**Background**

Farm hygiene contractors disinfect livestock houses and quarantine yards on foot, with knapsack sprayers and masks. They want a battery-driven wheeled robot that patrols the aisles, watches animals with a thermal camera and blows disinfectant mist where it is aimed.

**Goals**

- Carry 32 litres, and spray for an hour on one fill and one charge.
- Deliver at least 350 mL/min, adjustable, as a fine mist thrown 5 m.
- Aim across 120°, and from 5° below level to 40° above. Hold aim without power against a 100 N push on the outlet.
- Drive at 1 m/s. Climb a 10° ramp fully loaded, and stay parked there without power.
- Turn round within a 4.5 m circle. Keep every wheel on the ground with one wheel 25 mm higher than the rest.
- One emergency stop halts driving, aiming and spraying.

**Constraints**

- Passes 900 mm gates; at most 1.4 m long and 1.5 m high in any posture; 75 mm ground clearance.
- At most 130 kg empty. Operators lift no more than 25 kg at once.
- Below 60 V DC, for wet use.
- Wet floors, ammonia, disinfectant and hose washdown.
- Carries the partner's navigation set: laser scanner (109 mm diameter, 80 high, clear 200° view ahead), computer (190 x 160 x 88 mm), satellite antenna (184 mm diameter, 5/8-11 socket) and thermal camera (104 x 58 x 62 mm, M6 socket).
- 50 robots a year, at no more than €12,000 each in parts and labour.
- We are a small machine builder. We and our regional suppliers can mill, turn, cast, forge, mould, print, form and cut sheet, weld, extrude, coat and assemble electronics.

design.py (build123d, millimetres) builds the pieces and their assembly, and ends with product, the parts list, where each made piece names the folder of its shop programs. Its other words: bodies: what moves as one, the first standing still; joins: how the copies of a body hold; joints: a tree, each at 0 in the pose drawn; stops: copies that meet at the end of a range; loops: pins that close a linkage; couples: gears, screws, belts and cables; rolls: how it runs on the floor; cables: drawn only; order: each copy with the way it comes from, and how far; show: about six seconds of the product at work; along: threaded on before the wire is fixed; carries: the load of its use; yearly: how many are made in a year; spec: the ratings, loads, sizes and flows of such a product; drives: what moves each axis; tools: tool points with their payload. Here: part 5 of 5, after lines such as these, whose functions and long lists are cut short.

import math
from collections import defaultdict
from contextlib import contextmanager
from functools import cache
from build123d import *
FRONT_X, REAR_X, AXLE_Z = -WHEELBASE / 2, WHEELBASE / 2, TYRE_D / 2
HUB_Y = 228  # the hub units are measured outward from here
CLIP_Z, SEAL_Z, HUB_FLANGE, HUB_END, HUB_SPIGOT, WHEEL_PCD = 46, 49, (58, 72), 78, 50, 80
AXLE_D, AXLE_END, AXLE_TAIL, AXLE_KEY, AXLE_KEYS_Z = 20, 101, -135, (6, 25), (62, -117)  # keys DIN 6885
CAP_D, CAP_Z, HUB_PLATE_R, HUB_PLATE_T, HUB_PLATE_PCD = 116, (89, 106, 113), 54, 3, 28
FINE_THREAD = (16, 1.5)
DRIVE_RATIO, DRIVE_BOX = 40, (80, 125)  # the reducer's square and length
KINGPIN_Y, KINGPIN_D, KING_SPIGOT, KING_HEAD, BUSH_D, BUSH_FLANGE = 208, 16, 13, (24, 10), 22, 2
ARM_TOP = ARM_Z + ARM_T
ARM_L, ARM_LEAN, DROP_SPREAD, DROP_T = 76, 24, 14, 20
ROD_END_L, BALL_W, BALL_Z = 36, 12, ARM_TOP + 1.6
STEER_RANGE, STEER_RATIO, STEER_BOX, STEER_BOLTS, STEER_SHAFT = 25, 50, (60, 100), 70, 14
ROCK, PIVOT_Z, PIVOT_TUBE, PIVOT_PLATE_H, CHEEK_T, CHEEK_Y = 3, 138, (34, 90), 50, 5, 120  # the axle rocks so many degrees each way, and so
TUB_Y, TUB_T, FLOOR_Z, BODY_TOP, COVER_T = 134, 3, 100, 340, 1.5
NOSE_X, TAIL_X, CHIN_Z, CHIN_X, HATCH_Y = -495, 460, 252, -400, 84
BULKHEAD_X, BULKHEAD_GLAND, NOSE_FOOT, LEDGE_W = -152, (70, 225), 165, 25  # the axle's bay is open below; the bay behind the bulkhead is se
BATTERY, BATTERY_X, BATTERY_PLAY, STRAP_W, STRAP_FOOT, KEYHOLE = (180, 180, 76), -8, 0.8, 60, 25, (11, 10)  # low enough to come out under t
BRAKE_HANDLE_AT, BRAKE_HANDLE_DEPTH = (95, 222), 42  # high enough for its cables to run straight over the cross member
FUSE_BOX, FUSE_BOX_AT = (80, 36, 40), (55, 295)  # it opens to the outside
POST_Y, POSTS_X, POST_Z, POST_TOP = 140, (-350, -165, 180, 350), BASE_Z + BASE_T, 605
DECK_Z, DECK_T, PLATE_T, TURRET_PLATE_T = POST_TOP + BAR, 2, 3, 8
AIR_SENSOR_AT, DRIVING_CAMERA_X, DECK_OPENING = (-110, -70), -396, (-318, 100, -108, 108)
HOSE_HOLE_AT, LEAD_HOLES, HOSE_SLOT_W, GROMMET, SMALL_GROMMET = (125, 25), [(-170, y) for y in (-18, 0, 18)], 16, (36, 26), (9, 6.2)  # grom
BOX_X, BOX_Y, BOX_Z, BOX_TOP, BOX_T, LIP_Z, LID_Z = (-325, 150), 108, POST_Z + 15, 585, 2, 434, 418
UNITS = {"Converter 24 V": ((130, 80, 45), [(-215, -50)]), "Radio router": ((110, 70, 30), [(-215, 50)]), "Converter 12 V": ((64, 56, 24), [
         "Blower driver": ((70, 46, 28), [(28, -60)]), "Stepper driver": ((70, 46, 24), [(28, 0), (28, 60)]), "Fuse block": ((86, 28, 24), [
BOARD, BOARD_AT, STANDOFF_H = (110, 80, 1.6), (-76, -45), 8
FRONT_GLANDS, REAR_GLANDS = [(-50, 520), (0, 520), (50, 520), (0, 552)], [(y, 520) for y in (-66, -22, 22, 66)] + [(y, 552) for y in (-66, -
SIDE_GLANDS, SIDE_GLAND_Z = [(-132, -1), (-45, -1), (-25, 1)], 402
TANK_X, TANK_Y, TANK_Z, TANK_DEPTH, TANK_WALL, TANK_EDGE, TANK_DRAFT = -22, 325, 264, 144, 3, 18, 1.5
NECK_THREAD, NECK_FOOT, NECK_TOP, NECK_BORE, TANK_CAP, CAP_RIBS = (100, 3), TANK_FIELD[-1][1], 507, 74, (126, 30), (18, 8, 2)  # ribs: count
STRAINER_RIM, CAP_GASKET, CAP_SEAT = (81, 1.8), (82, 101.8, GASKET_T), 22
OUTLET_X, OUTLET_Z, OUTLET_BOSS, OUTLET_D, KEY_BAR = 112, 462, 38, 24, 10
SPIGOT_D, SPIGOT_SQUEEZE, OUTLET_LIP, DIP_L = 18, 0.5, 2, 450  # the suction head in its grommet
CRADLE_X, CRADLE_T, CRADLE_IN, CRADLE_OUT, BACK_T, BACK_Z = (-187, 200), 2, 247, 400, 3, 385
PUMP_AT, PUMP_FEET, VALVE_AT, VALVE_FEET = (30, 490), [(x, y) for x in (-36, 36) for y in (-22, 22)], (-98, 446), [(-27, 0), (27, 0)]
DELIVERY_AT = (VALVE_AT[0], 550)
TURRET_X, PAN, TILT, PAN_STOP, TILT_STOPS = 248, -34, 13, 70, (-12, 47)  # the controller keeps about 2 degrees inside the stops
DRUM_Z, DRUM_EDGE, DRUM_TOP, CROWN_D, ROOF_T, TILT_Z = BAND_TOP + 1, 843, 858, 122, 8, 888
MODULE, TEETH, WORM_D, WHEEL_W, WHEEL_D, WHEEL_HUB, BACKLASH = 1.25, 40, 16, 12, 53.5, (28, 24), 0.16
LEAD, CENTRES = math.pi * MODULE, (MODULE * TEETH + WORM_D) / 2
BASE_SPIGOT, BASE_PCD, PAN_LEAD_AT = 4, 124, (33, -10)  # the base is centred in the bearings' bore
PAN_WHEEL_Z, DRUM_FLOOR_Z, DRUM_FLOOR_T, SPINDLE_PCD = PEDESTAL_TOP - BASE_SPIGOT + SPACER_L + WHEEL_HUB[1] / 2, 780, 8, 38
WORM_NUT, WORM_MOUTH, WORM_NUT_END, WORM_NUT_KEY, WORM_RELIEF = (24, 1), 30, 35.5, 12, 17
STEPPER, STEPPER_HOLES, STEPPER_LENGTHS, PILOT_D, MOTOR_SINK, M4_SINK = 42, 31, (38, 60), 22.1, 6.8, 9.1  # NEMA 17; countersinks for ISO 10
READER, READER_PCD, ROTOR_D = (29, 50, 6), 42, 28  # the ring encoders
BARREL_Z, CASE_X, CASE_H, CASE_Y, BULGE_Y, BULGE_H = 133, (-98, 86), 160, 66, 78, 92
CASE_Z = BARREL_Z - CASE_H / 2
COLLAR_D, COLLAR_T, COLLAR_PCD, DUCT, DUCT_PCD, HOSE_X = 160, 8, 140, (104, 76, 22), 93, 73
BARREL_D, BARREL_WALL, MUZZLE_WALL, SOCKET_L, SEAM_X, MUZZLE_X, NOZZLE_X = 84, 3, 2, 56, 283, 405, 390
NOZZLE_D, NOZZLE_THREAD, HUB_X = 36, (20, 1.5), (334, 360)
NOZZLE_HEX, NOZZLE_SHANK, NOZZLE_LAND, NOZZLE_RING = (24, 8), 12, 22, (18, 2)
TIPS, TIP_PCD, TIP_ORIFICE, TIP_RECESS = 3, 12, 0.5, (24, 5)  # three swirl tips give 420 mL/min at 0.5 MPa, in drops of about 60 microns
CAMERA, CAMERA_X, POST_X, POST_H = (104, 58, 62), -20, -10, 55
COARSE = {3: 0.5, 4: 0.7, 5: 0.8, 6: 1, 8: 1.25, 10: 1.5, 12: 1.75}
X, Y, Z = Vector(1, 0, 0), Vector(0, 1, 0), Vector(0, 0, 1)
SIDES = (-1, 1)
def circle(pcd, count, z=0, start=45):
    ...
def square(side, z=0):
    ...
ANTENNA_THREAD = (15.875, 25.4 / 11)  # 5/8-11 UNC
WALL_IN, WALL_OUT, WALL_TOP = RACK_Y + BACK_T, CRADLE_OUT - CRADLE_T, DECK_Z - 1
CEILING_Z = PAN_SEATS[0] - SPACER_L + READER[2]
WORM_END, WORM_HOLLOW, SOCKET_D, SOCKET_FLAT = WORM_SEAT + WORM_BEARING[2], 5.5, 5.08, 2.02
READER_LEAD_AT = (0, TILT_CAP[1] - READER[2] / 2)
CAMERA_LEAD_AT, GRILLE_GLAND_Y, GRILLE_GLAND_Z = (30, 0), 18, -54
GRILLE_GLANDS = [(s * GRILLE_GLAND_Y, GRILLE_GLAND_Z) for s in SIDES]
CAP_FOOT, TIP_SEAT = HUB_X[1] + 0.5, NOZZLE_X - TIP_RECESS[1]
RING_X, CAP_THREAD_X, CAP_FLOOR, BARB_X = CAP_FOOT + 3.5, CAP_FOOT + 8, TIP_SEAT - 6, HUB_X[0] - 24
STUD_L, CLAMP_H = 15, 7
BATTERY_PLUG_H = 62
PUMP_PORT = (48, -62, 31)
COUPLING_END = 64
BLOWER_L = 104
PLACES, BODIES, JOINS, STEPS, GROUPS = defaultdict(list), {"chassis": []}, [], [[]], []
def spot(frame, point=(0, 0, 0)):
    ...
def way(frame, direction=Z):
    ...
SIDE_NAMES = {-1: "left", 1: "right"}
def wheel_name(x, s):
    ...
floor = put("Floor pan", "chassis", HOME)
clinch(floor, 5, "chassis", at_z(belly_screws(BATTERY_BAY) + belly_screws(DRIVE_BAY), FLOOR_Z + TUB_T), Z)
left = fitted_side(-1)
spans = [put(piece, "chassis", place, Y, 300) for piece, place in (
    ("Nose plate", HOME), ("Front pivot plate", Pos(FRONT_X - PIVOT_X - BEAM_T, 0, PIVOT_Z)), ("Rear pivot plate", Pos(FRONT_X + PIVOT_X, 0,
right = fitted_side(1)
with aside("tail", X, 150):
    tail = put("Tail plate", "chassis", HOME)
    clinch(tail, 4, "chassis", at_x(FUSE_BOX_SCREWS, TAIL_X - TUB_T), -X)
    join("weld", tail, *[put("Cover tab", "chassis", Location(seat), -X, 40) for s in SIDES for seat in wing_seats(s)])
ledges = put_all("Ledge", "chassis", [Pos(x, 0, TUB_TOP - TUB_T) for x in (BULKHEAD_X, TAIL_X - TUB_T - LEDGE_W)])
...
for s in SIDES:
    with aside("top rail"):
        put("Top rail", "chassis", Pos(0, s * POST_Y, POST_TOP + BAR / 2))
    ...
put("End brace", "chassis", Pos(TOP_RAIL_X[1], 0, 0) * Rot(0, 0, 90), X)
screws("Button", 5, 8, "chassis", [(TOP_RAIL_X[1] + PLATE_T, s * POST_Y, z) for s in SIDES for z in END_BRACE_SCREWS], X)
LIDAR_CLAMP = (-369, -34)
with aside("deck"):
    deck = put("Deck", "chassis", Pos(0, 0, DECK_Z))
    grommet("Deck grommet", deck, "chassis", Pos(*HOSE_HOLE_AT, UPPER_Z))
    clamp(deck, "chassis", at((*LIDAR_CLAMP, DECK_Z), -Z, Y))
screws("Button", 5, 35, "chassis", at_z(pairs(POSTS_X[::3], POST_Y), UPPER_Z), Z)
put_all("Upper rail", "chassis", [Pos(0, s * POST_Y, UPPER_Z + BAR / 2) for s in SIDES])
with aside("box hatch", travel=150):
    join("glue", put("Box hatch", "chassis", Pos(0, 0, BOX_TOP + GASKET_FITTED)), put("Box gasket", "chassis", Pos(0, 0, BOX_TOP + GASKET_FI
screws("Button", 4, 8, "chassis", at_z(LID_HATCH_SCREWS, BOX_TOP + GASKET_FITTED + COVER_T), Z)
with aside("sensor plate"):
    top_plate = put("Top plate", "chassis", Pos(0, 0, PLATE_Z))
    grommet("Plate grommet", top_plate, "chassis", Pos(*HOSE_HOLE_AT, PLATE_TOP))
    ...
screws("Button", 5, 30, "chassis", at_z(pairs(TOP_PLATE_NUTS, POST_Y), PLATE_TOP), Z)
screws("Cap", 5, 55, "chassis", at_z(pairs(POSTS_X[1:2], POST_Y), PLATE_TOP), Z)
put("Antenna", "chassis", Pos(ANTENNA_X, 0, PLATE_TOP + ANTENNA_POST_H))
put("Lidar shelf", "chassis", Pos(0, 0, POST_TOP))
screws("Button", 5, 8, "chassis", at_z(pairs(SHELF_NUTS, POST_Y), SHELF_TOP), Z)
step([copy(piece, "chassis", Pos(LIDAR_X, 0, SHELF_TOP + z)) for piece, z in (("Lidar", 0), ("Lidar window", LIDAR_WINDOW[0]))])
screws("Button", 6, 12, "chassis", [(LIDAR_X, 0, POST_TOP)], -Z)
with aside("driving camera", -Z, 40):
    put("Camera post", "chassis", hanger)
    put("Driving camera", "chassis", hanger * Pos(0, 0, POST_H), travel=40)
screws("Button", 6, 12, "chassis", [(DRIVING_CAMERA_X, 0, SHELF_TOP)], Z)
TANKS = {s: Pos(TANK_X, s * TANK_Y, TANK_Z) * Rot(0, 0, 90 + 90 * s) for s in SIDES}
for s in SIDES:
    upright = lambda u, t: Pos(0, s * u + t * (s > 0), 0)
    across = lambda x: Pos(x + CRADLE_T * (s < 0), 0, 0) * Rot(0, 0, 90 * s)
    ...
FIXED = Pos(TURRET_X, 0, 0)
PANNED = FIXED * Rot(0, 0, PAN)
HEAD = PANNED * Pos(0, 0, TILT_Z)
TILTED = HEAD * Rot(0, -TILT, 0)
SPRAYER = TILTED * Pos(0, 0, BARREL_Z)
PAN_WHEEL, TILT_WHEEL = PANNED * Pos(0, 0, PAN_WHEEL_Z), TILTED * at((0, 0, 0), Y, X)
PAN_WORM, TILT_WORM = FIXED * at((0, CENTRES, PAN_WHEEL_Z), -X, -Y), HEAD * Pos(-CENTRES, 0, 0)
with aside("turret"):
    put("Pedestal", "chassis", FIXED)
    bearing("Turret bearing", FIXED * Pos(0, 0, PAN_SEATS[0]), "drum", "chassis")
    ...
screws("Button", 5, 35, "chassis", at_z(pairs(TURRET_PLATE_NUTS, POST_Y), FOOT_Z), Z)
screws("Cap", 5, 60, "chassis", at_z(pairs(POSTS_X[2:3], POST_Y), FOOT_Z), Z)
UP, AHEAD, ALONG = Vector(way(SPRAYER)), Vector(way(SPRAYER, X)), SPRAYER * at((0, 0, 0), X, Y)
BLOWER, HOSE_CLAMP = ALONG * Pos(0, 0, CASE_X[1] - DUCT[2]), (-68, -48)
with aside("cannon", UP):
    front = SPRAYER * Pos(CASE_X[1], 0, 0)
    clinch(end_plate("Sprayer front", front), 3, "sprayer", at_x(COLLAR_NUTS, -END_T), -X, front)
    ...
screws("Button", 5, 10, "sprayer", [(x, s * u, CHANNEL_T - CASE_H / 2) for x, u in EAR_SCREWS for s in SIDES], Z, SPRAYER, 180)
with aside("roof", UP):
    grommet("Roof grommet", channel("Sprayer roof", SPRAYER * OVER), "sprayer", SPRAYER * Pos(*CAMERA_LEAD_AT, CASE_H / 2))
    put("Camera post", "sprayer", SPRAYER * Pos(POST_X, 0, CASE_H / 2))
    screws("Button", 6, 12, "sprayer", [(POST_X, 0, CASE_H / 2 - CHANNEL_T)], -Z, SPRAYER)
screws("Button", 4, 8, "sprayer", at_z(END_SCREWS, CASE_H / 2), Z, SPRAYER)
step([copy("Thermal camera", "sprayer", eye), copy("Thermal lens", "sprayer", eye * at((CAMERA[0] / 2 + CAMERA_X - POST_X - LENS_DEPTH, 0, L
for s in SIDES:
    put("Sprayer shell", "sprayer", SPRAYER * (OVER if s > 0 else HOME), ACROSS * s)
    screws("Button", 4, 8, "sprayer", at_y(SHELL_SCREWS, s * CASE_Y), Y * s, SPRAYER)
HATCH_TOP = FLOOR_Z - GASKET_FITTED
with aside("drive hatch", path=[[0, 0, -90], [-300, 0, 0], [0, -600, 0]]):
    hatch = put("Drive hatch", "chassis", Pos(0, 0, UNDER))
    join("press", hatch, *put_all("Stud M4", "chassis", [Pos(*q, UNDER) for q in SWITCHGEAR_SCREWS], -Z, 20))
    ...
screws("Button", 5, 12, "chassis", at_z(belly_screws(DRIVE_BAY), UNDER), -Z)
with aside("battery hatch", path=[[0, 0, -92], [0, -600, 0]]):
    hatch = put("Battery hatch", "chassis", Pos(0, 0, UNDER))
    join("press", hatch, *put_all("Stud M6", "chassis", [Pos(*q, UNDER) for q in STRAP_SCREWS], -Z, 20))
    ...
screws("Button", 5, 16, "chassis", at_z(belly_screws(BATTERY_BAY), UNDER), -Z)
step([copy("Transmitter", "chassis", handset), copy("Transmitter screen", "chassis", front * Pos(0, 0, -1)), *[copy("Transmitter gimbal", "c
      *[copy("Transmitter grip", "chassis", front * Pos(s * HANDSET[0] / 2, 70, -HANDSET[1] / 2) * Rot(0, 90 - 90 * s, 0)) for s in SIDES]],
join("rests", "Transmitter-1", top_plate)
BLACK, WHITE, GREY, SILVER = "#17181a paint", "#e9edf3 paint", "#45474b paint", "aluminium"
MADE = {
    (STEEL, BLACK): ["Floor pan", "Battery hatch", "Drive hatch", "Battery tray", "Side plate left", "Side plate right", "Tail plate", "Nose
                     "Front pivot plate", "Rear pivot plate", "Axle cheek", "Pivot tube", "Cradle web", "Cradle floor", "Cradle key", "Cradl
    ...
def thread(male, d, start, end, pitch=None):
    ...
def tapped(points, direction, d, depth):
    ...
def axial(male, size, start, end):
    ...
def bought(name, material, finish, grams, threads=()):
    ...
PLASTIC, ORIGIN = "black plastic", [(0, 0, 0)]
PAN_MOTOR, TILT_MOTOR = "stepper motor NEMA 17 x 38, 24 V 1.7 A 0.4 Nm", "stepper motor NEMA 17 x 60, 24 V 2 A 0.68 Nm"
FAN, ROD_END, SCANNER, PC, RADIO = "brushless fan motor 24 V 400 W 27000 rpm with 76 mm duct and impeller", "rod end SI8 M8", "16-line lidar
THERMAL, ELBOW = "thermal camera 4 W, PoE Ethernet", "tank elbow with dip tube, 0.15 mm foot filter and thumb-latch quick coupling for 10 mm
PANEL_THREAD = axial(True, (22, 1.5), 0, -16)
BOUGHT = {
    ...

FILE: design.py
    "Brake handle": bought("spring-return pull handle with sealed M22 neck and two adjustable Bowden cables", "PA6", "#e8b21c plastic", 180, PANEL_THREAD),
    "Rubber mount": bought("rubber mount 20 x 15 M5", "rubber NR", "black rubber", 14, tapped(ORIGIN, Z, 5, 7) + tapped([(0, 0, BOX_Z - POST_Z)], -Z, 5, 7)),
    "Computer": bought(PC, "aluminium", "#41658f paint", 1900), "Computer panel": bought(PC, "aluminium", "#9a9a94 paint", 80),
    "Converter 24 V": bought("DC converter 48 V to 24 V 30 A", "aluminium", SILVER, 750), "Converter 12 V": bought("DC converter 48 V to 12 V 10 A", "aluminium", SILVER, 190),
    "Radio router": bought("radio router 12 V 8 W with PoE Ethernet switch, CAN, RS485, receiver and aerial socket", "aluminium", BLACK, 260), "Blower driver": bought("brushless driver 24 V 30 A", "aluminium", BLACK, 120),
    "Stepper driver": bought("stepper driver 24 V 2 A, RS485, with input for an absolute encoder", "aluminium", BLACK, 110),
    "Lidar": bought(SCANNER, "aluminium", "#74767a paint", 800, tapped(ORIGIN, Z, 6, 12)), "Lidar window": bought(SCANNER, "PC", "#12384f plastic", 70),
    "Antenna": bought("combination antenna, satellite 5 V and 2.4 GHz radio, two coaxial leads, 5/8-11 socket", "ASA", "#ebebf6 plastic", 450, axial(False, ANTENNA_THREAD, 0, 20)),
    "Air sensor": bought("air sensor 24 V 0.5 W, RS485, in a louvred shield", "ASA", "white plastic", 70, tapped(ORIGIN, Z, 6, 12)),
    "Driving camera": bought("industrial camera 3 W, PoE Ethernet", "aluminium", BLACK, 150, tapped(ORIGIN, Z, 6, 11)),
    "Thermal camera": bought(THERMAL, "aluminium", "#26272a paint", 415, tapped(ORIGIN, Z, 6, 11)), "Thermal lens": bought(THERMAL, "glass", "#141a2c plastic", 5),
    "Pump": bought("self-priming diaphragm pump 24 V 30 W 2 L/min 0.5 MPa with bypass, 10 mm barb in, 8 mm push-in out", "PP", PLASTIC, 620),
    "Solenoid valve": bought("solenoid valve 24 V 5 W, normally shut, with two 8 mm push-in check-valve inlets and a 6 mm outlet", "PP", PLASTIC, 160),
    "Suction head": bought(ELBOW, "PP", PLASTIC, 55), "Hose coupling": bought(ELBOW, "PP", PLASTIC, 6), "Filler strainer": bought("filler strainer 72 mm", "PP", "white plastic", 28),
    "Cap gasket": bought("closed-cell EPDM foam gasket 82 x 102 x 3", "foam", "black rubber", 1.5),
    "Thumb screw": bought("knurled thumb screw M5 x 55", "stainless steel", "blackened steel", 27, [thread(True, 5, (0, 0, -35), (0, 0, -55))]),
    "Pan motor": bought(PAN_MOTOR, "steel", BLACK, 275, tapped(square(STEPPER_HOLES), -Z, 3, 6)), "Pan motor shaft": bought(PAN_MOTOR, "steel", "steel", 11),
    "Tilt motor": bought(TILT_MOTOR, "steel", BLACK, 485, tapped(square(STEPPER_HOLES), -Z, 3, 6)), "Tilt motor shaft": bought(TILT_MOTOR, "steel", "steel", 11),
    "Blower": bought(FAN, "aluminium", BLACK, 380), "Blower impeller": bought(FAN, "PA6-GF30", PLASTIC, 90),
    "Transmitter": bought(RADIO, "ABS", "#ecebea plastic", 350), "Transmitter gimbal": bought(RADIO, "ABS", PLASTIC, 20),
    "Transmitter screen": bought(RADIO, "glass", "#5d7264 plastic", 12), "Transmitter grip": bought(RADIO, "TPE", "#626264 plastic", 10),
}
PIECES = {**{piece: {"folder": piece.lower().replace(" ", "_"), "material": material, "finish": finish} for (material, finish), names in MADE.items() for piece in names}, **BOUGHT}
for piece, threads in {
    "Front axle": axial(True, FINE_THREAD, HUB_END + 2.5, AXLE_END), "Rear axle": axial(True, FINE_THREAD, HUB_END + 2.5, AXLE_END), "Hub cap": axial(False, FINE_THREAD, CAP_Z[0], CAP_Z[0] + 13),
    "Tank": axial(True, NECK_THREAD, NECK_TOP - 22, NECK_TOP), "Tank cap": axial(False, NECK_THREAD, 0, CAP_SEAT - 6),
    "Camera post": tapped(ORIGIN, Z, 6, 15) + axial(True, (6, 1), POST_H + 2, POST_H + 9),
    "Nozzle": axial(True, NOZZLE_THREAD, CAP_THREAD_X + 1, CAP_FLOOR - 2) + axial(True, (NOZZLE_SHANK, COARSE[12]), HUB_X[0] - 9, HUB_X[0] + 4),
    "Nozzle cap": axial(False, NOZZLE_THREAD, CAP_THREAD_X, CAP_FLOOR - 4) + tapped(circle(TIP_PCD, TIPS, TIP_SEAT, 0), -Z, 5, TIP_SEAT - CAP_FLOOR),
    "Worm nut": axial(True, WORM_NUT, WORM_END + 2, WORM_MOUTH - 0.5), "Worm block": axial(False, WORM_NUT, WORM_END + 1.3, WORM_MOUTH),
    "Tilt head": [thread(False, WORM_NUT[0], (-CENTRES, 0, -WORM_MOUTH), (-CENTRES, 0, -WORM_END - 1.3), WORM_NUT[1])],
}.items():
    PIECES[piece]["threads"] = threads


def hinge(name, on, frame, axis=Z, **words):
    return {"name": name, "type": "hinge", "on": on, "moves": words.pop("moves", name), "at": spot(frame), "axis": way(frame, axis), **words}


JOINTS = [
    hinge("axle", "chassis", PIVOT, X, moves=AXLE, range=[-ROCK, ROCK], holds_by="load"),
    hinge("steering", AXLE, Pos(FRONT_X, 0, ARM_TOP), moves="drop arm", range=[-STEER_RANGE, STEER_RANGE]),
    hinge("steering rotor", AXLE, STEER_MOTOR),
    hinge("pan", "chassis", PAN_WHEEL, moves="drum", range=[s * PAN_STOP - PAN for s in SIDES]),
    hinge("pan worm", "chassis", PAN_WORM),
    hinge("tilt", "drum", HEAD, -Y, moves="sprayer", range=[a - TILT for a in TILT_STOPS]),
    hinge("tilt worm", "drum", TILT_WORM),
    hinge("impeller", "sprayer", BLOWER * Pos(0, 0, -50)),
]
STOPS = [*({"joint": "axle", "at": s * ROCK, "between": [upper, plate]} for s, plate in zip(SIDES, (left, right))),
         *({"joint": "pan", "at": s * PAN_STOP - PAN, "between": ["Pan stop pin-1", head]} for s, head in zip(SIDES, pan_stops)),
         *({"joint": "tilt", "at": a - TILT, "between": ["Tilt ear-1", "Tilt stop pin-1"]} for a in TILT_STOPS)]
LOOPS, COUPLES, DRIVEN = [], [], []
for k, (s, side) in enumerate(SIDE_NAMES.items(), 1):
    rear = wheel_name(REAR_X, s)
    JOINTS += [hinge(f"{side} knuckle", AXLE, Pos(FRONT_X, s * KINGPIN_Y, AXLE_Z)),
               hinge(f"{side} tie rod", "drop arm", Pos(FRONT_X + ARM_L, s * DROP_SPREAD, BALL_Z + BALL_W / 2)),
               hinge(wheel_name(FRONT_X, s), f"{side} knuckle", Pos(FRONT_X, s * (HUB_Y + 25), AXLE_Z), -Y),
               hinge(rear, "chassis", Pos(REAR_X, s * (HUB_Y + 25), AXLE_Z), -Y),
               hinge(f"{side} drive rotor", "chassis", DRIVE_MOTORS[s])]
    LOOPS.append({"between": [f"{side} tie rod", f"{side} knuckle"], "at": [FRONT_X + ARM_L, s * (KINGPIN_Y - ARM_LEAN), BALL_Z + BALL_W / 2], "axis": [0, 0, 1]})
    COUPLES.append({"follows": f"{side} drive rotor", "drive": rear, "ratio": s * DRIVE_RATIO, "between": [f"Drive reducer input-{k}", f"Drive reducer output-{k}"], "unit": True})
    DRIVEN.append({"joint": rear, "by": [f"Drive motor-{k}", f"Drive motor shaft-{k}"], "rated": 46, "peak": 130, "speed": 450, "brake": True})  # 1.27 Nm x 40 x 0.9
# The worm gears bear 10 Nm at about 200 MPa on the flanks, and 60 Nm, or 150 N on the muzzle, at rest.
COUPLES += [{"follows": "steering rotor", "drive": "steering", "ratio": STEER_RATIO, "between": ["Steering reducer input-1", "Steering reducer output-1"], "unit": True},
            {"follows": "pan worm", "drive": "pan", "ratio": -TEETH, "between": ["Worm-1", "Worm wheel-1"]},
            {"follows": "tilt worm", "drive": "tilt", "ratio": TEETH, "between": ["Worm-2", "Worm wheel-2"]}]
DRIVEN += [{"joint": "steering", "by": ["Steering motor-1", "Steering motor shaft-1"], "rated": 29, "peak": 55, "speed": 60},  # 0.64 Nm x 50 x 0.9; the driver limits the peak
           {"joint": "pan", "by": ["Pan motor-1", "Pan motor shaft-1"], "rated": 5.5, "peak": 6.9, "speed": 30},  # 0.31 Nm running x 40 x 0.45; the worm locks itself
           {"joint": "tilt", "by": ["Tilt motor-1", "Tilt motor shaft-1"], "rated": 10, "peak": 12, "speed": 15},  # 0.56 Nm running x 40 x 0.45
           {"joint": "impeller", "by": ["Blower-1", "Blower impeller-1"], "rated": 0.115, "peak": 0.17, "speed": 162000}]  # 325 W at the shaft: about 33 m/s at the muzzle


def cable(d, *corners, finish="black rubber"):
    """A cable or hose along its corners, rounded to three and a half diameters. A body's name counts for the corners after it."""
    points, body = [], "chassis"
    for q in corners:
        if isinstance(q, str):
            body = q
        else:
            points.append((body, Vector(q)))
    ways = [(b - a).normalized() for (_, a), (_, b) in zip(points, points[1:])]
    through = [(*points[0], ways[0])]
    for (body, q), u, v in zip(points[1:], ways, ways[1:]):
        back = 3.5 * d * math.tan(math.radians(u.get_angle(v)) / 2)
        if (q - u * back - through[-1][1]).dot(u) > 1:
            through.append((body, q - u * back, u))
        through.append((body, q + v * back, v))
    if (points[-1][1] - through[-1][1]).dot(ways[-1]) < 1:
        through.pop()
    through.append((*points[-1], ways[-1]))
    return {"d": d, "finish": finish, "through": [[body, [round(c, 1) for c in q], [round(c, 3) for c in u]] for body, q, u in through]}


def arch(d, a, b, height):
    return cable(d, a, (*a[:2], height), (*b[:2], height), b)


def terminal(piece, dy=0, k=0):
    (l, _, h), places = UNITS[piece]
    return places[k][0] + l / 2 - 8.5, places[k][1] + dy, BOX_FLOOR + h + 8


def fused(rail, k):
    """A way of the fuse block in the control box."""
    (l, w, h), ((x, y),) = UNITS["Fuse block"]
    return x - l / 2 + 7 + 12 * k, y + (w / 2 - 3) * (1 if rail == 12 else -1), BOX_FLOOR + h


def tail_way(dy, dz, run):
    """A terminal on the back of the tail's fuse box, and a point so far straight out from it."""
    x, y, z = TAIL_X - FUSE_BOX[2], FUSE_BOX_AT[0] + dy, FUSE_BOX_AT[1] + dz
    return (x, y, z), (x - run, y, z)


def drop_to(q, height):
    return (*q[:2], height), q


def on(frame, *points):
    return [spot(frame, q) for q in points]


BOARD_PLUGS = {"supply": (-45, 12), "valve": (-28, -33), "left pump": (27, -33), "right pump": (27, 33), "bus": (-20, 33), "blower": (48, 0)}
plug = lambda name: (BOARD_AT[0] + BOARD_PLUGS[name][0], BOARD_AT[1] + BOARD_PLUGS[name][1], BOX_Z + STANDOFF_H + BOARD[2] + 9)
GLAND_Z, HIGH_GLAND_Z, HOSE = REAR_GLANDS[0][1], REAR_GLANDS[-1][1], "#1d1d20 plastic"
CROSS_HOSE_Z, SIDE_HOSE_Y, LIDAR_LEAD_Z = POST_Z + CLAMP_H, -BOX_Y - COVER_T - CLAMP_H, DECK_Z - CLAMP_H
PLUG_X, PLUG_Z, PORT_Y, PORT_Z = BATTERY_X - BATTERY[0] / 2 - 8, HATCH_TOP + CRADLE_T + BATTERY_PLUG_H, WALL_IN + PUMP_PORT[2], PUMP_AT[1] + PUMP_PORT[1]

# Rails, and what hangs on them:
#   48 V from the battery (60 A, 100 A peak) on 10 mm2, through the 60 A main fuse and the key isolator; about 36 A with everything at its rating, 80 A at the peaks.
#     Every branch has its fuse in the tail's fuse box, and its return on the minus bar there.
#     Behind the contactor: both drives' servo drivers (25 A, 2 x 4 mm2; 28 A at peak torque), the steering's (15 A, 2 x 2.5 mm2), each with one hybrid lead
#     to its motor, encoder and brake, and the 24 V converter (20 A, 2 x 2.5 mm2).
#     Ahead of the contactor: the 12 V converter (5 A), and the stop button's first contact (2 A), which feeds the precharge relay; that charges the drivers' capacitors
#     and then closes the contactor. The button so cuts wheels, steering, turret, blower and pumps. Its second contact lies in the brakes' 24 V, so they fall even while
#     the wheels feed the bus downhill. The charging socket goes to the battery's charge port.
#   24 V, 30 A, through the fuse block: blower driver (17 A; 25 A fuse, 2 x 2.5 mm2), two stepper drivers (1.7 and 2 A a phase; 5 A each), the two brakes (0.4 A each, switched
#     by their servo drivers; 3 A), and the sprayer board (5 A), which runs the pumps (1.3 A each), pulses the valve (0.2 A) to set the flow at full pressure,
#     and sets the blower's speed. The air sensor hangs on the board's bus plug. Each stepper driver feeds and reads the absolute encoder on its axis: nothing is homed.
#   12 V, 10 A, through the fuse block: computer (3.3 A; 5 A fuse), radio router (5 A), and over the router's leads the lidar (1 A) and both cameras.
#   Signals: CAN from the router to the servo drivers, RS485 to board and stepper drivers, Ethernet to computer, lidar and cameras; one coaxial lead from the
#     antenna to the computer, which feeds it, and one to the router.
# A line is one cable with all its cores, or one hose. Plugs, hose clips and the slack that lets the hatches down are left undrawn
CABLES = [
    *[cable(7, (PLUG_X, FUSE_BOX_AT[0] + dy, PLUG_Z), (PLUG_X, FUSE_BOX_AT[0] + dy, FUSE_BOX_AT[1] - 10), tail_way(dy, -10, 0)[0]) for dy in (9, 21)],  # battery plus and minus
    cable(7, *tail_way(-3, -10, 42), (378, 49, 232), (407, 49, 232)),  # main fuse to isolator
    cable(7, *tail_way(-15, -10, 40), (380, 25, 232), (407, 25, 232)),  # isolator to the fuses ahead of the contactor
    cable(7, (412, 25, 228), (405, 29, 166)),  # isolator to contactor
    cable(7, *tail_way(-27, -10, 60), (360, 10, 228), (405, 53, 205), (405, 53, 166)),  # contactor to the fuses behind it
    cable(5, *tail_way(-33, 10, 32), (388, -95, 250), (388, -95, 172), (418, -95, 172)),  # stop button
    cable(5, (424, -85.5, 172), (405, -54, 172), (405, -54, 138)),  # on to the precharge relay
    cable(5, (405, -30, 138), (405, -30, 188), (389, 41, 188), (389, 41, 166)),  # its leads to the contactor's coil and across its contacts
    cable(5, (430, -50, 265), (370, -50, 265), (200, 0, 250), (PLUG_X, 48, 250), (PLUG_X, 48, PLUG_Z)),  # charging socket to battery
    *[cable(10, *tail_way(dy, 10, 50), (240, 82 * s, 320), (60, 82 * s, 320), (-5, 100 * s, 320), (-5, 100 * s, 271)) for s, dy in ((-1, -19), (1, 33))],  # the drives' drivers
    cable(9, *tail_way(21, 10, 80), (220, 100, 322), (158, 100, 322), (158, 100, 281)),  # the steering's driver
    *[cable(7, (144, 46 * s, 198), (144, 46 * s, 245), (20, 85 * s, 302), (-30, 100 * s, 302), (-30, 100 * s, 271)) for s in SIDES],  # drive motors
    cable(5, (TAIL_X - BRAKE_HANDLE_DEPTH, 99.5, 222), (170, 85, 222), (117, 46, 222), (117, 46, 196)),  # Bowden cable from the brake handle to the right drive motor
    cable(5, (TAIL_X - BRAKE_HANDLE_DEPTH, 90.5, 222), (380, 90.5, 222), (117, -46, 222), (117, -46, 196)),  # and to the left one
    cable(7, AXLE, (-199, 40, 290), (-199, 95, 290), "chassis", (-212, *BULKHEAD_GLAND), (-118, *BULKHEAD_GLAND), (-60, 40, 300), (70, 100, 312), (70, 100, 281)),  # steering motor, with its loop
    cable(5, (-60, -100, 271), (-60, -100, 322), (-60, 100, 322), (-60, 100, 271)),  # CAN and the brakes' 24 V between the drives' drivers
    cable(4, (-78, 100, 271), (-78, 100, 310), (-40, 115, 310), (60, 115, 310), (95, 100, 310), (95, 100, 281)),  # CAN to the steering's
    cable(9, *tail_way(7, 10, 50), (230, -16, 270), (112, -16, 270), (112, -16, 485), *drop_to(terminal("Converter 24 V", 24), 485)),  # 24 V converter
    cable(7, *tail_way(-5, 10, 60), (240, -48, 285), (112, -48, 285), (112, -48, 500), *drop_to(terminal("Converter 12 V", -14), 500)),  # 12 V converter
    cable(5, (120, 100, 281), (120, 100, 304), (112, 16, 304), (112, 16, 470), *drop_to(terminal("Radio router", -20), 470)),  # CAN to the router
    cable(5, (423, -95, 181.5), (423, -95, 222), (300, 10, 222), (200, 48, 312), (112, 48, 312), (112, 48, 450), *drop_to(fused(24, 5), 450)),  # 24 V for the brakes, to the stop button's second contact
    cable(5, (432, -95, 181.5), (432, -95, 296), (380, -118, 296), (-25, -118, 296), (-45, -100, 296), (-45, -100, 271)),  # on to the brake inputs of the drives' drivers
    arch(10, terminal("Converter 24 V", -24), fused(24, 0), 475), arch(9, fused(24, 1), terminal("Blower driver", -10), 465), arch(5, fused(24, 2), plug("supply"), 452),
    *[arch(5, fused(24, 3 + k), terminal("Stepper driver", -12, k), 440) for k in (0, 1)],
    arch(6, terminal("Converter 12 V", 10), fused(12, 0), 445), arch(5, fused(12, 1), terminal("Radio router", 20), 442),
    cable(5, *drop_to(fused(12, 2), 462)[::-1], (90, -66, HIGH_GLAND_Z), (225, -66, HIGH_GLAND_Z), (251, -116, 470), (251, -116, 406), (251, -84, 406)),  # the computer's supply
    arch(3, terminal("Radio router", -10), plug("bus"), 440), arch(3, plug("bus"), terminal("Stepper driver", -4), 436), arch(3, terminal("Stepper driver", 10), terminal("Stepper driver", -4, 1), 430),
    arch(3, plug("blower"), terminal("Blower driver", 12), 435),
    cable(5, (-405, -12, LIDAR_LEAD_Z), (LIDAR_CLAMP[0], -10, LIDAR_LEAD_Z), (LIDAR_CLAMP[0], -58, LIDAR_LEAD_Z), (LIDAR_CLAMP[0], -50, GLAND_Z), (-280, -50, GLAND_Z),
          *drop_to(terminal("Radio router", -4), GLAND_Z)),  # lidar
    cable(5, (DRIVING_CAMERA_X + 25, 0, GLAND_Z), (-280, 0, GLAND_Z), *drop_to(terminal("Radio router", 4), GLAND_Z)),  # driving camera
    cable(4, (-122, -59, 654), (*LEAD_HOLES[0], 670), (*LEAD_HOLES[0], 603), (-368, 50, 603), (-368, 50, GLAND_Z), (-280, 50, GLAND_Z), *drop_to(plug("bus"), 500)),  # air sensor
    cable(4, (*LEAD_HOLES[1], 682), (*LEAD_HOLES[1], 608), (225, -112, 608), (225, -112, 406), (225, -84, 406)),  # antenna to computer
    cable(5, (*LEAD_HOLES[2], 682), (*LEAD_HOLES[2], 611), (-374, 0, 611), (-374, 0, HIGH_GLAND_Z), (-280, 0, HIGH_GLAND_Z), *drop_to(terminal("Radio router", -27), HIGH_GLAND_Z)),  # antenna to router
    cable(6, (329, -84, 406), (329, -116, 406), (262, -120, 384), (195, -112, 425), (215, -66, GLAND_Z), (60, -66, GLAND_Z), *drop_to(terminal("Radio router", 12), GLAND_Z)),  # computer
    cable(5, *drop_to(terminal("Stepper driver", 4), GLAND_Z)[::-1], (105, -22, GLAND_Z), (225, -22, GLAND_Z), *on(FIXED, (*PAN_LEAD_AT, GLAND_Z), (*PAN_LEAD_AT, PAN_WHEEL_Z), (56, 12, PAN_WHEEL_Z))),  # pan motor
    cable(4, *drop_to(terminal("Stepper driver", 16), HIGH_GLAND_Z)[::-1], (105, -22, HIGH_GLAND_Z), (200, -22, HIGH_GLAND_Z), *on(FIXED, (-15, 15, HIGH_GLAND_Z), (-15, 15, CEILING_Z - READER[2]))),  # pan encoder
    cable(6, *drop_to(terminal("Stepper driver", 4, 1), GLAND_Z)[::-1], (105, 22, GLAND_Z), (205, 22, GLAND_Z), (TURRET_X, 0, GLAND_Z + 10), (TURRET_X, 0, 640),
          "drum", *on(PANNED, (0, 0, 822), (0, -60, 822), (-43, -60, 822), (-43, -STEPPER / 2, 822))),  # tilt motor and encoder, one lead through the spindle
    cable(3, "drum", *on(PANNED, (STEPPER / 2 - CENTRES, 8, 832), (*READER_LEAD_AT, 832), (*READER_LEAD_AT, TILT_Z - READER[1] / 2))),  # its branch to the encoder
    cable(8, *drop_to(terminal("Blower driver"), 480)[::-1], (80, 66, GLAND_Z), (215, 66, GLAND_Z), (215, 60, 598), (128, 33, 598), (128, 33, 690), (42, 170, 725), (74, 176, 812),
          "sprayer", *on(SPRAYER, (-152, GRILLE_GLAND_Y, -115), (-152, *GRILLE_GLANDS[1]), (-40, *GRILLE_GLANDS[1]), (15, 0, -40))),  # blower, with its loop
    cable(4, *drop_to(terminal("Radio router", 26), HIGH_GLAND_Z)[::-1], (80, 66, HIGH_GLAND_Z), (198, 66, HIGH_GLAND_Z), (198, 42, 604), (131, 19, 604), (131, 19, 690), (64, 144, 742), (90, 150, 812),
          "sprayer", *on(SPRAYER, (-146, -GRILLE_GLAND_Y, -112), (-146, *GRILLE_GLANDS[0]), (-70, *GRILLE_GLANDS[0]), (-52, -52, -36), (-10, -52, 35), (30, 0, 55), (30, 0, 100), (16, 0, 116),
                         (16, 0, CASE_H / 2 + POST_H))),  # thermal camera, with its loop
    cable(4, plug("valve"), (-132, -88, SIDE_GLAND_Z), (-132, -205, SIDE_GLAND_Z), (-132, -215, 446), (VALVE_AT[0] - 15, -215, 446)),  # valve
    cable(5, plug("left pump"), (-45, -88, SIDE_GLAND_Z), (-45, -222, SIDE_GLAND_Z), (-20, -222, 585), (30, -186, 585), (30, -186, 555)),  # left pump
    cable(5, plug("right pump"), (*plug("right pump")[:2], 428), (-18, 25, 428), (-25, 70, SIDE_GLAND_Z), (-25, 222, SIDE_GLAND_Z), (-20, 222, 585), (30, 186, 585), (30, 186, 555)),  # right pump
    cable(13, (90, COUPLING_END - TANK_Y, 736), (90, -212, 736), (85, -212, 650), (160, -215, 570), (160, -205, PORT_Z), (78, -PORT_Y, PORT_Z), finish=HOSE),  # suction, left
    cable(13, (-134, TANK_Y - COUPLING_END, 736), (-134, 212, 736), (-150, 205, 560), (-130, 190, PORT_Z), (-18, PORT_Y, PORT_Z), finish=HOSE),  # suction, right
    cable(8, (-18, -PORT_Y, PORT_Z), (VALVE_AT[0] + 40, -PORT_Y, PORT_Z), finish=HOSE),  # left pump to valve
    cable(8, (78, PORT_Y, PORT_Z), (135, PORT_Y, PORT_Z), (135, PORT_Y, CROSS_HOSE_Z), *[(x, y, CROSS_HOSE_Z) for x, y in ((CROSS_CLAMPS[0][0], PORT_Y), (CROSS_CLAMPS[0][0], 100), (VALVE_AT[0], -100), (VALVE_AT[0], -PORT_Y))],
          (VALVE_AT[0], -PORT_Y, VALVE_AT[1] - 40), finish=HOSE),  # right pump to valve
    cable(6, (VALVE_AT[0], -PORT_Y, VALVE_AT[1] + 40), *[(x, y, DELIVERY_AT[1]) for x, y in ((VALVE_AT[0], -PORT_Y), (VALVE_AT[0], SIDE_HOSE_Y), (118, SIDE_HOSE_Y))], (118, SIDE_HOSE_Y, 596), (118, 20, 596),
          (118, 20, 688), (38, 112, 712), (44, 104, 792), (108, 46, 874), "sprayer",
          *on(TILTED, (-92, HOSE_CLAMP[1], CASE_Z - CLAMP_H), (-56, HOSE_CLAMP[1], CASE_Z - CLAMP_H), (-36, HOSE_CLAMP[1], 36), (30, HOSE_CLAMP[1], 36), (72, HOSE_CLAMP[1], 0), (HOSE_X, 0, 0),
              (HOSE_X, 0, BARREL_Z), (BARB_X, 0, BARREL_Z)), finish=HOSE),  # valve to nozzle, with its loop
]

product = {
    "name": "Wheeled patrol and disinfection spraying robot",
    "yearly": 50,
    "pieces": PIECES,
    "bodies": BODIES,
    "joins": JOINS,
    "joints": JOINTS,
    "stops": STOPS,
    "loops": LOOPS,
    "couples": COUPLES,
    "drives": DRIVEN,
    "rolls": {"along": [-1, 0, 0], "wheels": WHEELS},
    "tools": [{"on": "Nozzle cap-1", "at": spot(SPRAYER, (NOZZLE_X, 0, 0)), "payload_kg": 0}],
    "carries": [{"on": ["Cradle floor-1"], "newtons": 160}, {"on": ["Cradle floor-2"], "newtons": 160}],
    "cables": CABLES,
    "order": STEPS[0],
    "show": [{"move": {"roll": 400, "impeller": 720}, "seconds": 1.2},
             {"move": {"steering": 22, "pan": -30, "tilt": 28, "impeller": 1800}, "seconds": 1.4},
             {"move": {"steering": -22, "pan": 95, "tilt": -20, "impeller": 3240}, "seconds": 2},
             {"move": {"steering": 0, "pan": 0, "tilt": 0, "roll": 0, "impeller": 4320}, "seconds": 1.6}],
    "spec": {"grams": 115000, "size": [1087, 800, 1217], "volts": 48, "watts": 1750,
             "flows": [{"of": "air", "bar": 0.01, "in": spot(BLOWER, (0, 27, 2 - BLOWER_L)), "out": spot(SPRAYER, (MUZZLE_X - 3, 28, 0))},
                       # The liquid's two ends; hoses, pumps and the valve lie between them.
                       *[{"of": "water", "bar": 0, "in": spot(tank, (OUTLET_X, 0, OUTLET_Z + OUTLET_LIP - DIP_L + 3)), "out": spot(tank, (OUTLET_X, COUPLING_END - 3, OUTLET_Z + OUTLET_LIP + 8)), "bore": 6} for tank in TANKS.values()],
                       {"of": "water", "bar": 5, "in": spot(SPRAYER, (BARB_X + 2, 0, 0)), "out": spot(ALONG, (TIP_PCD / 2, 0, NOZZLE_X - 0.2))}]},
}
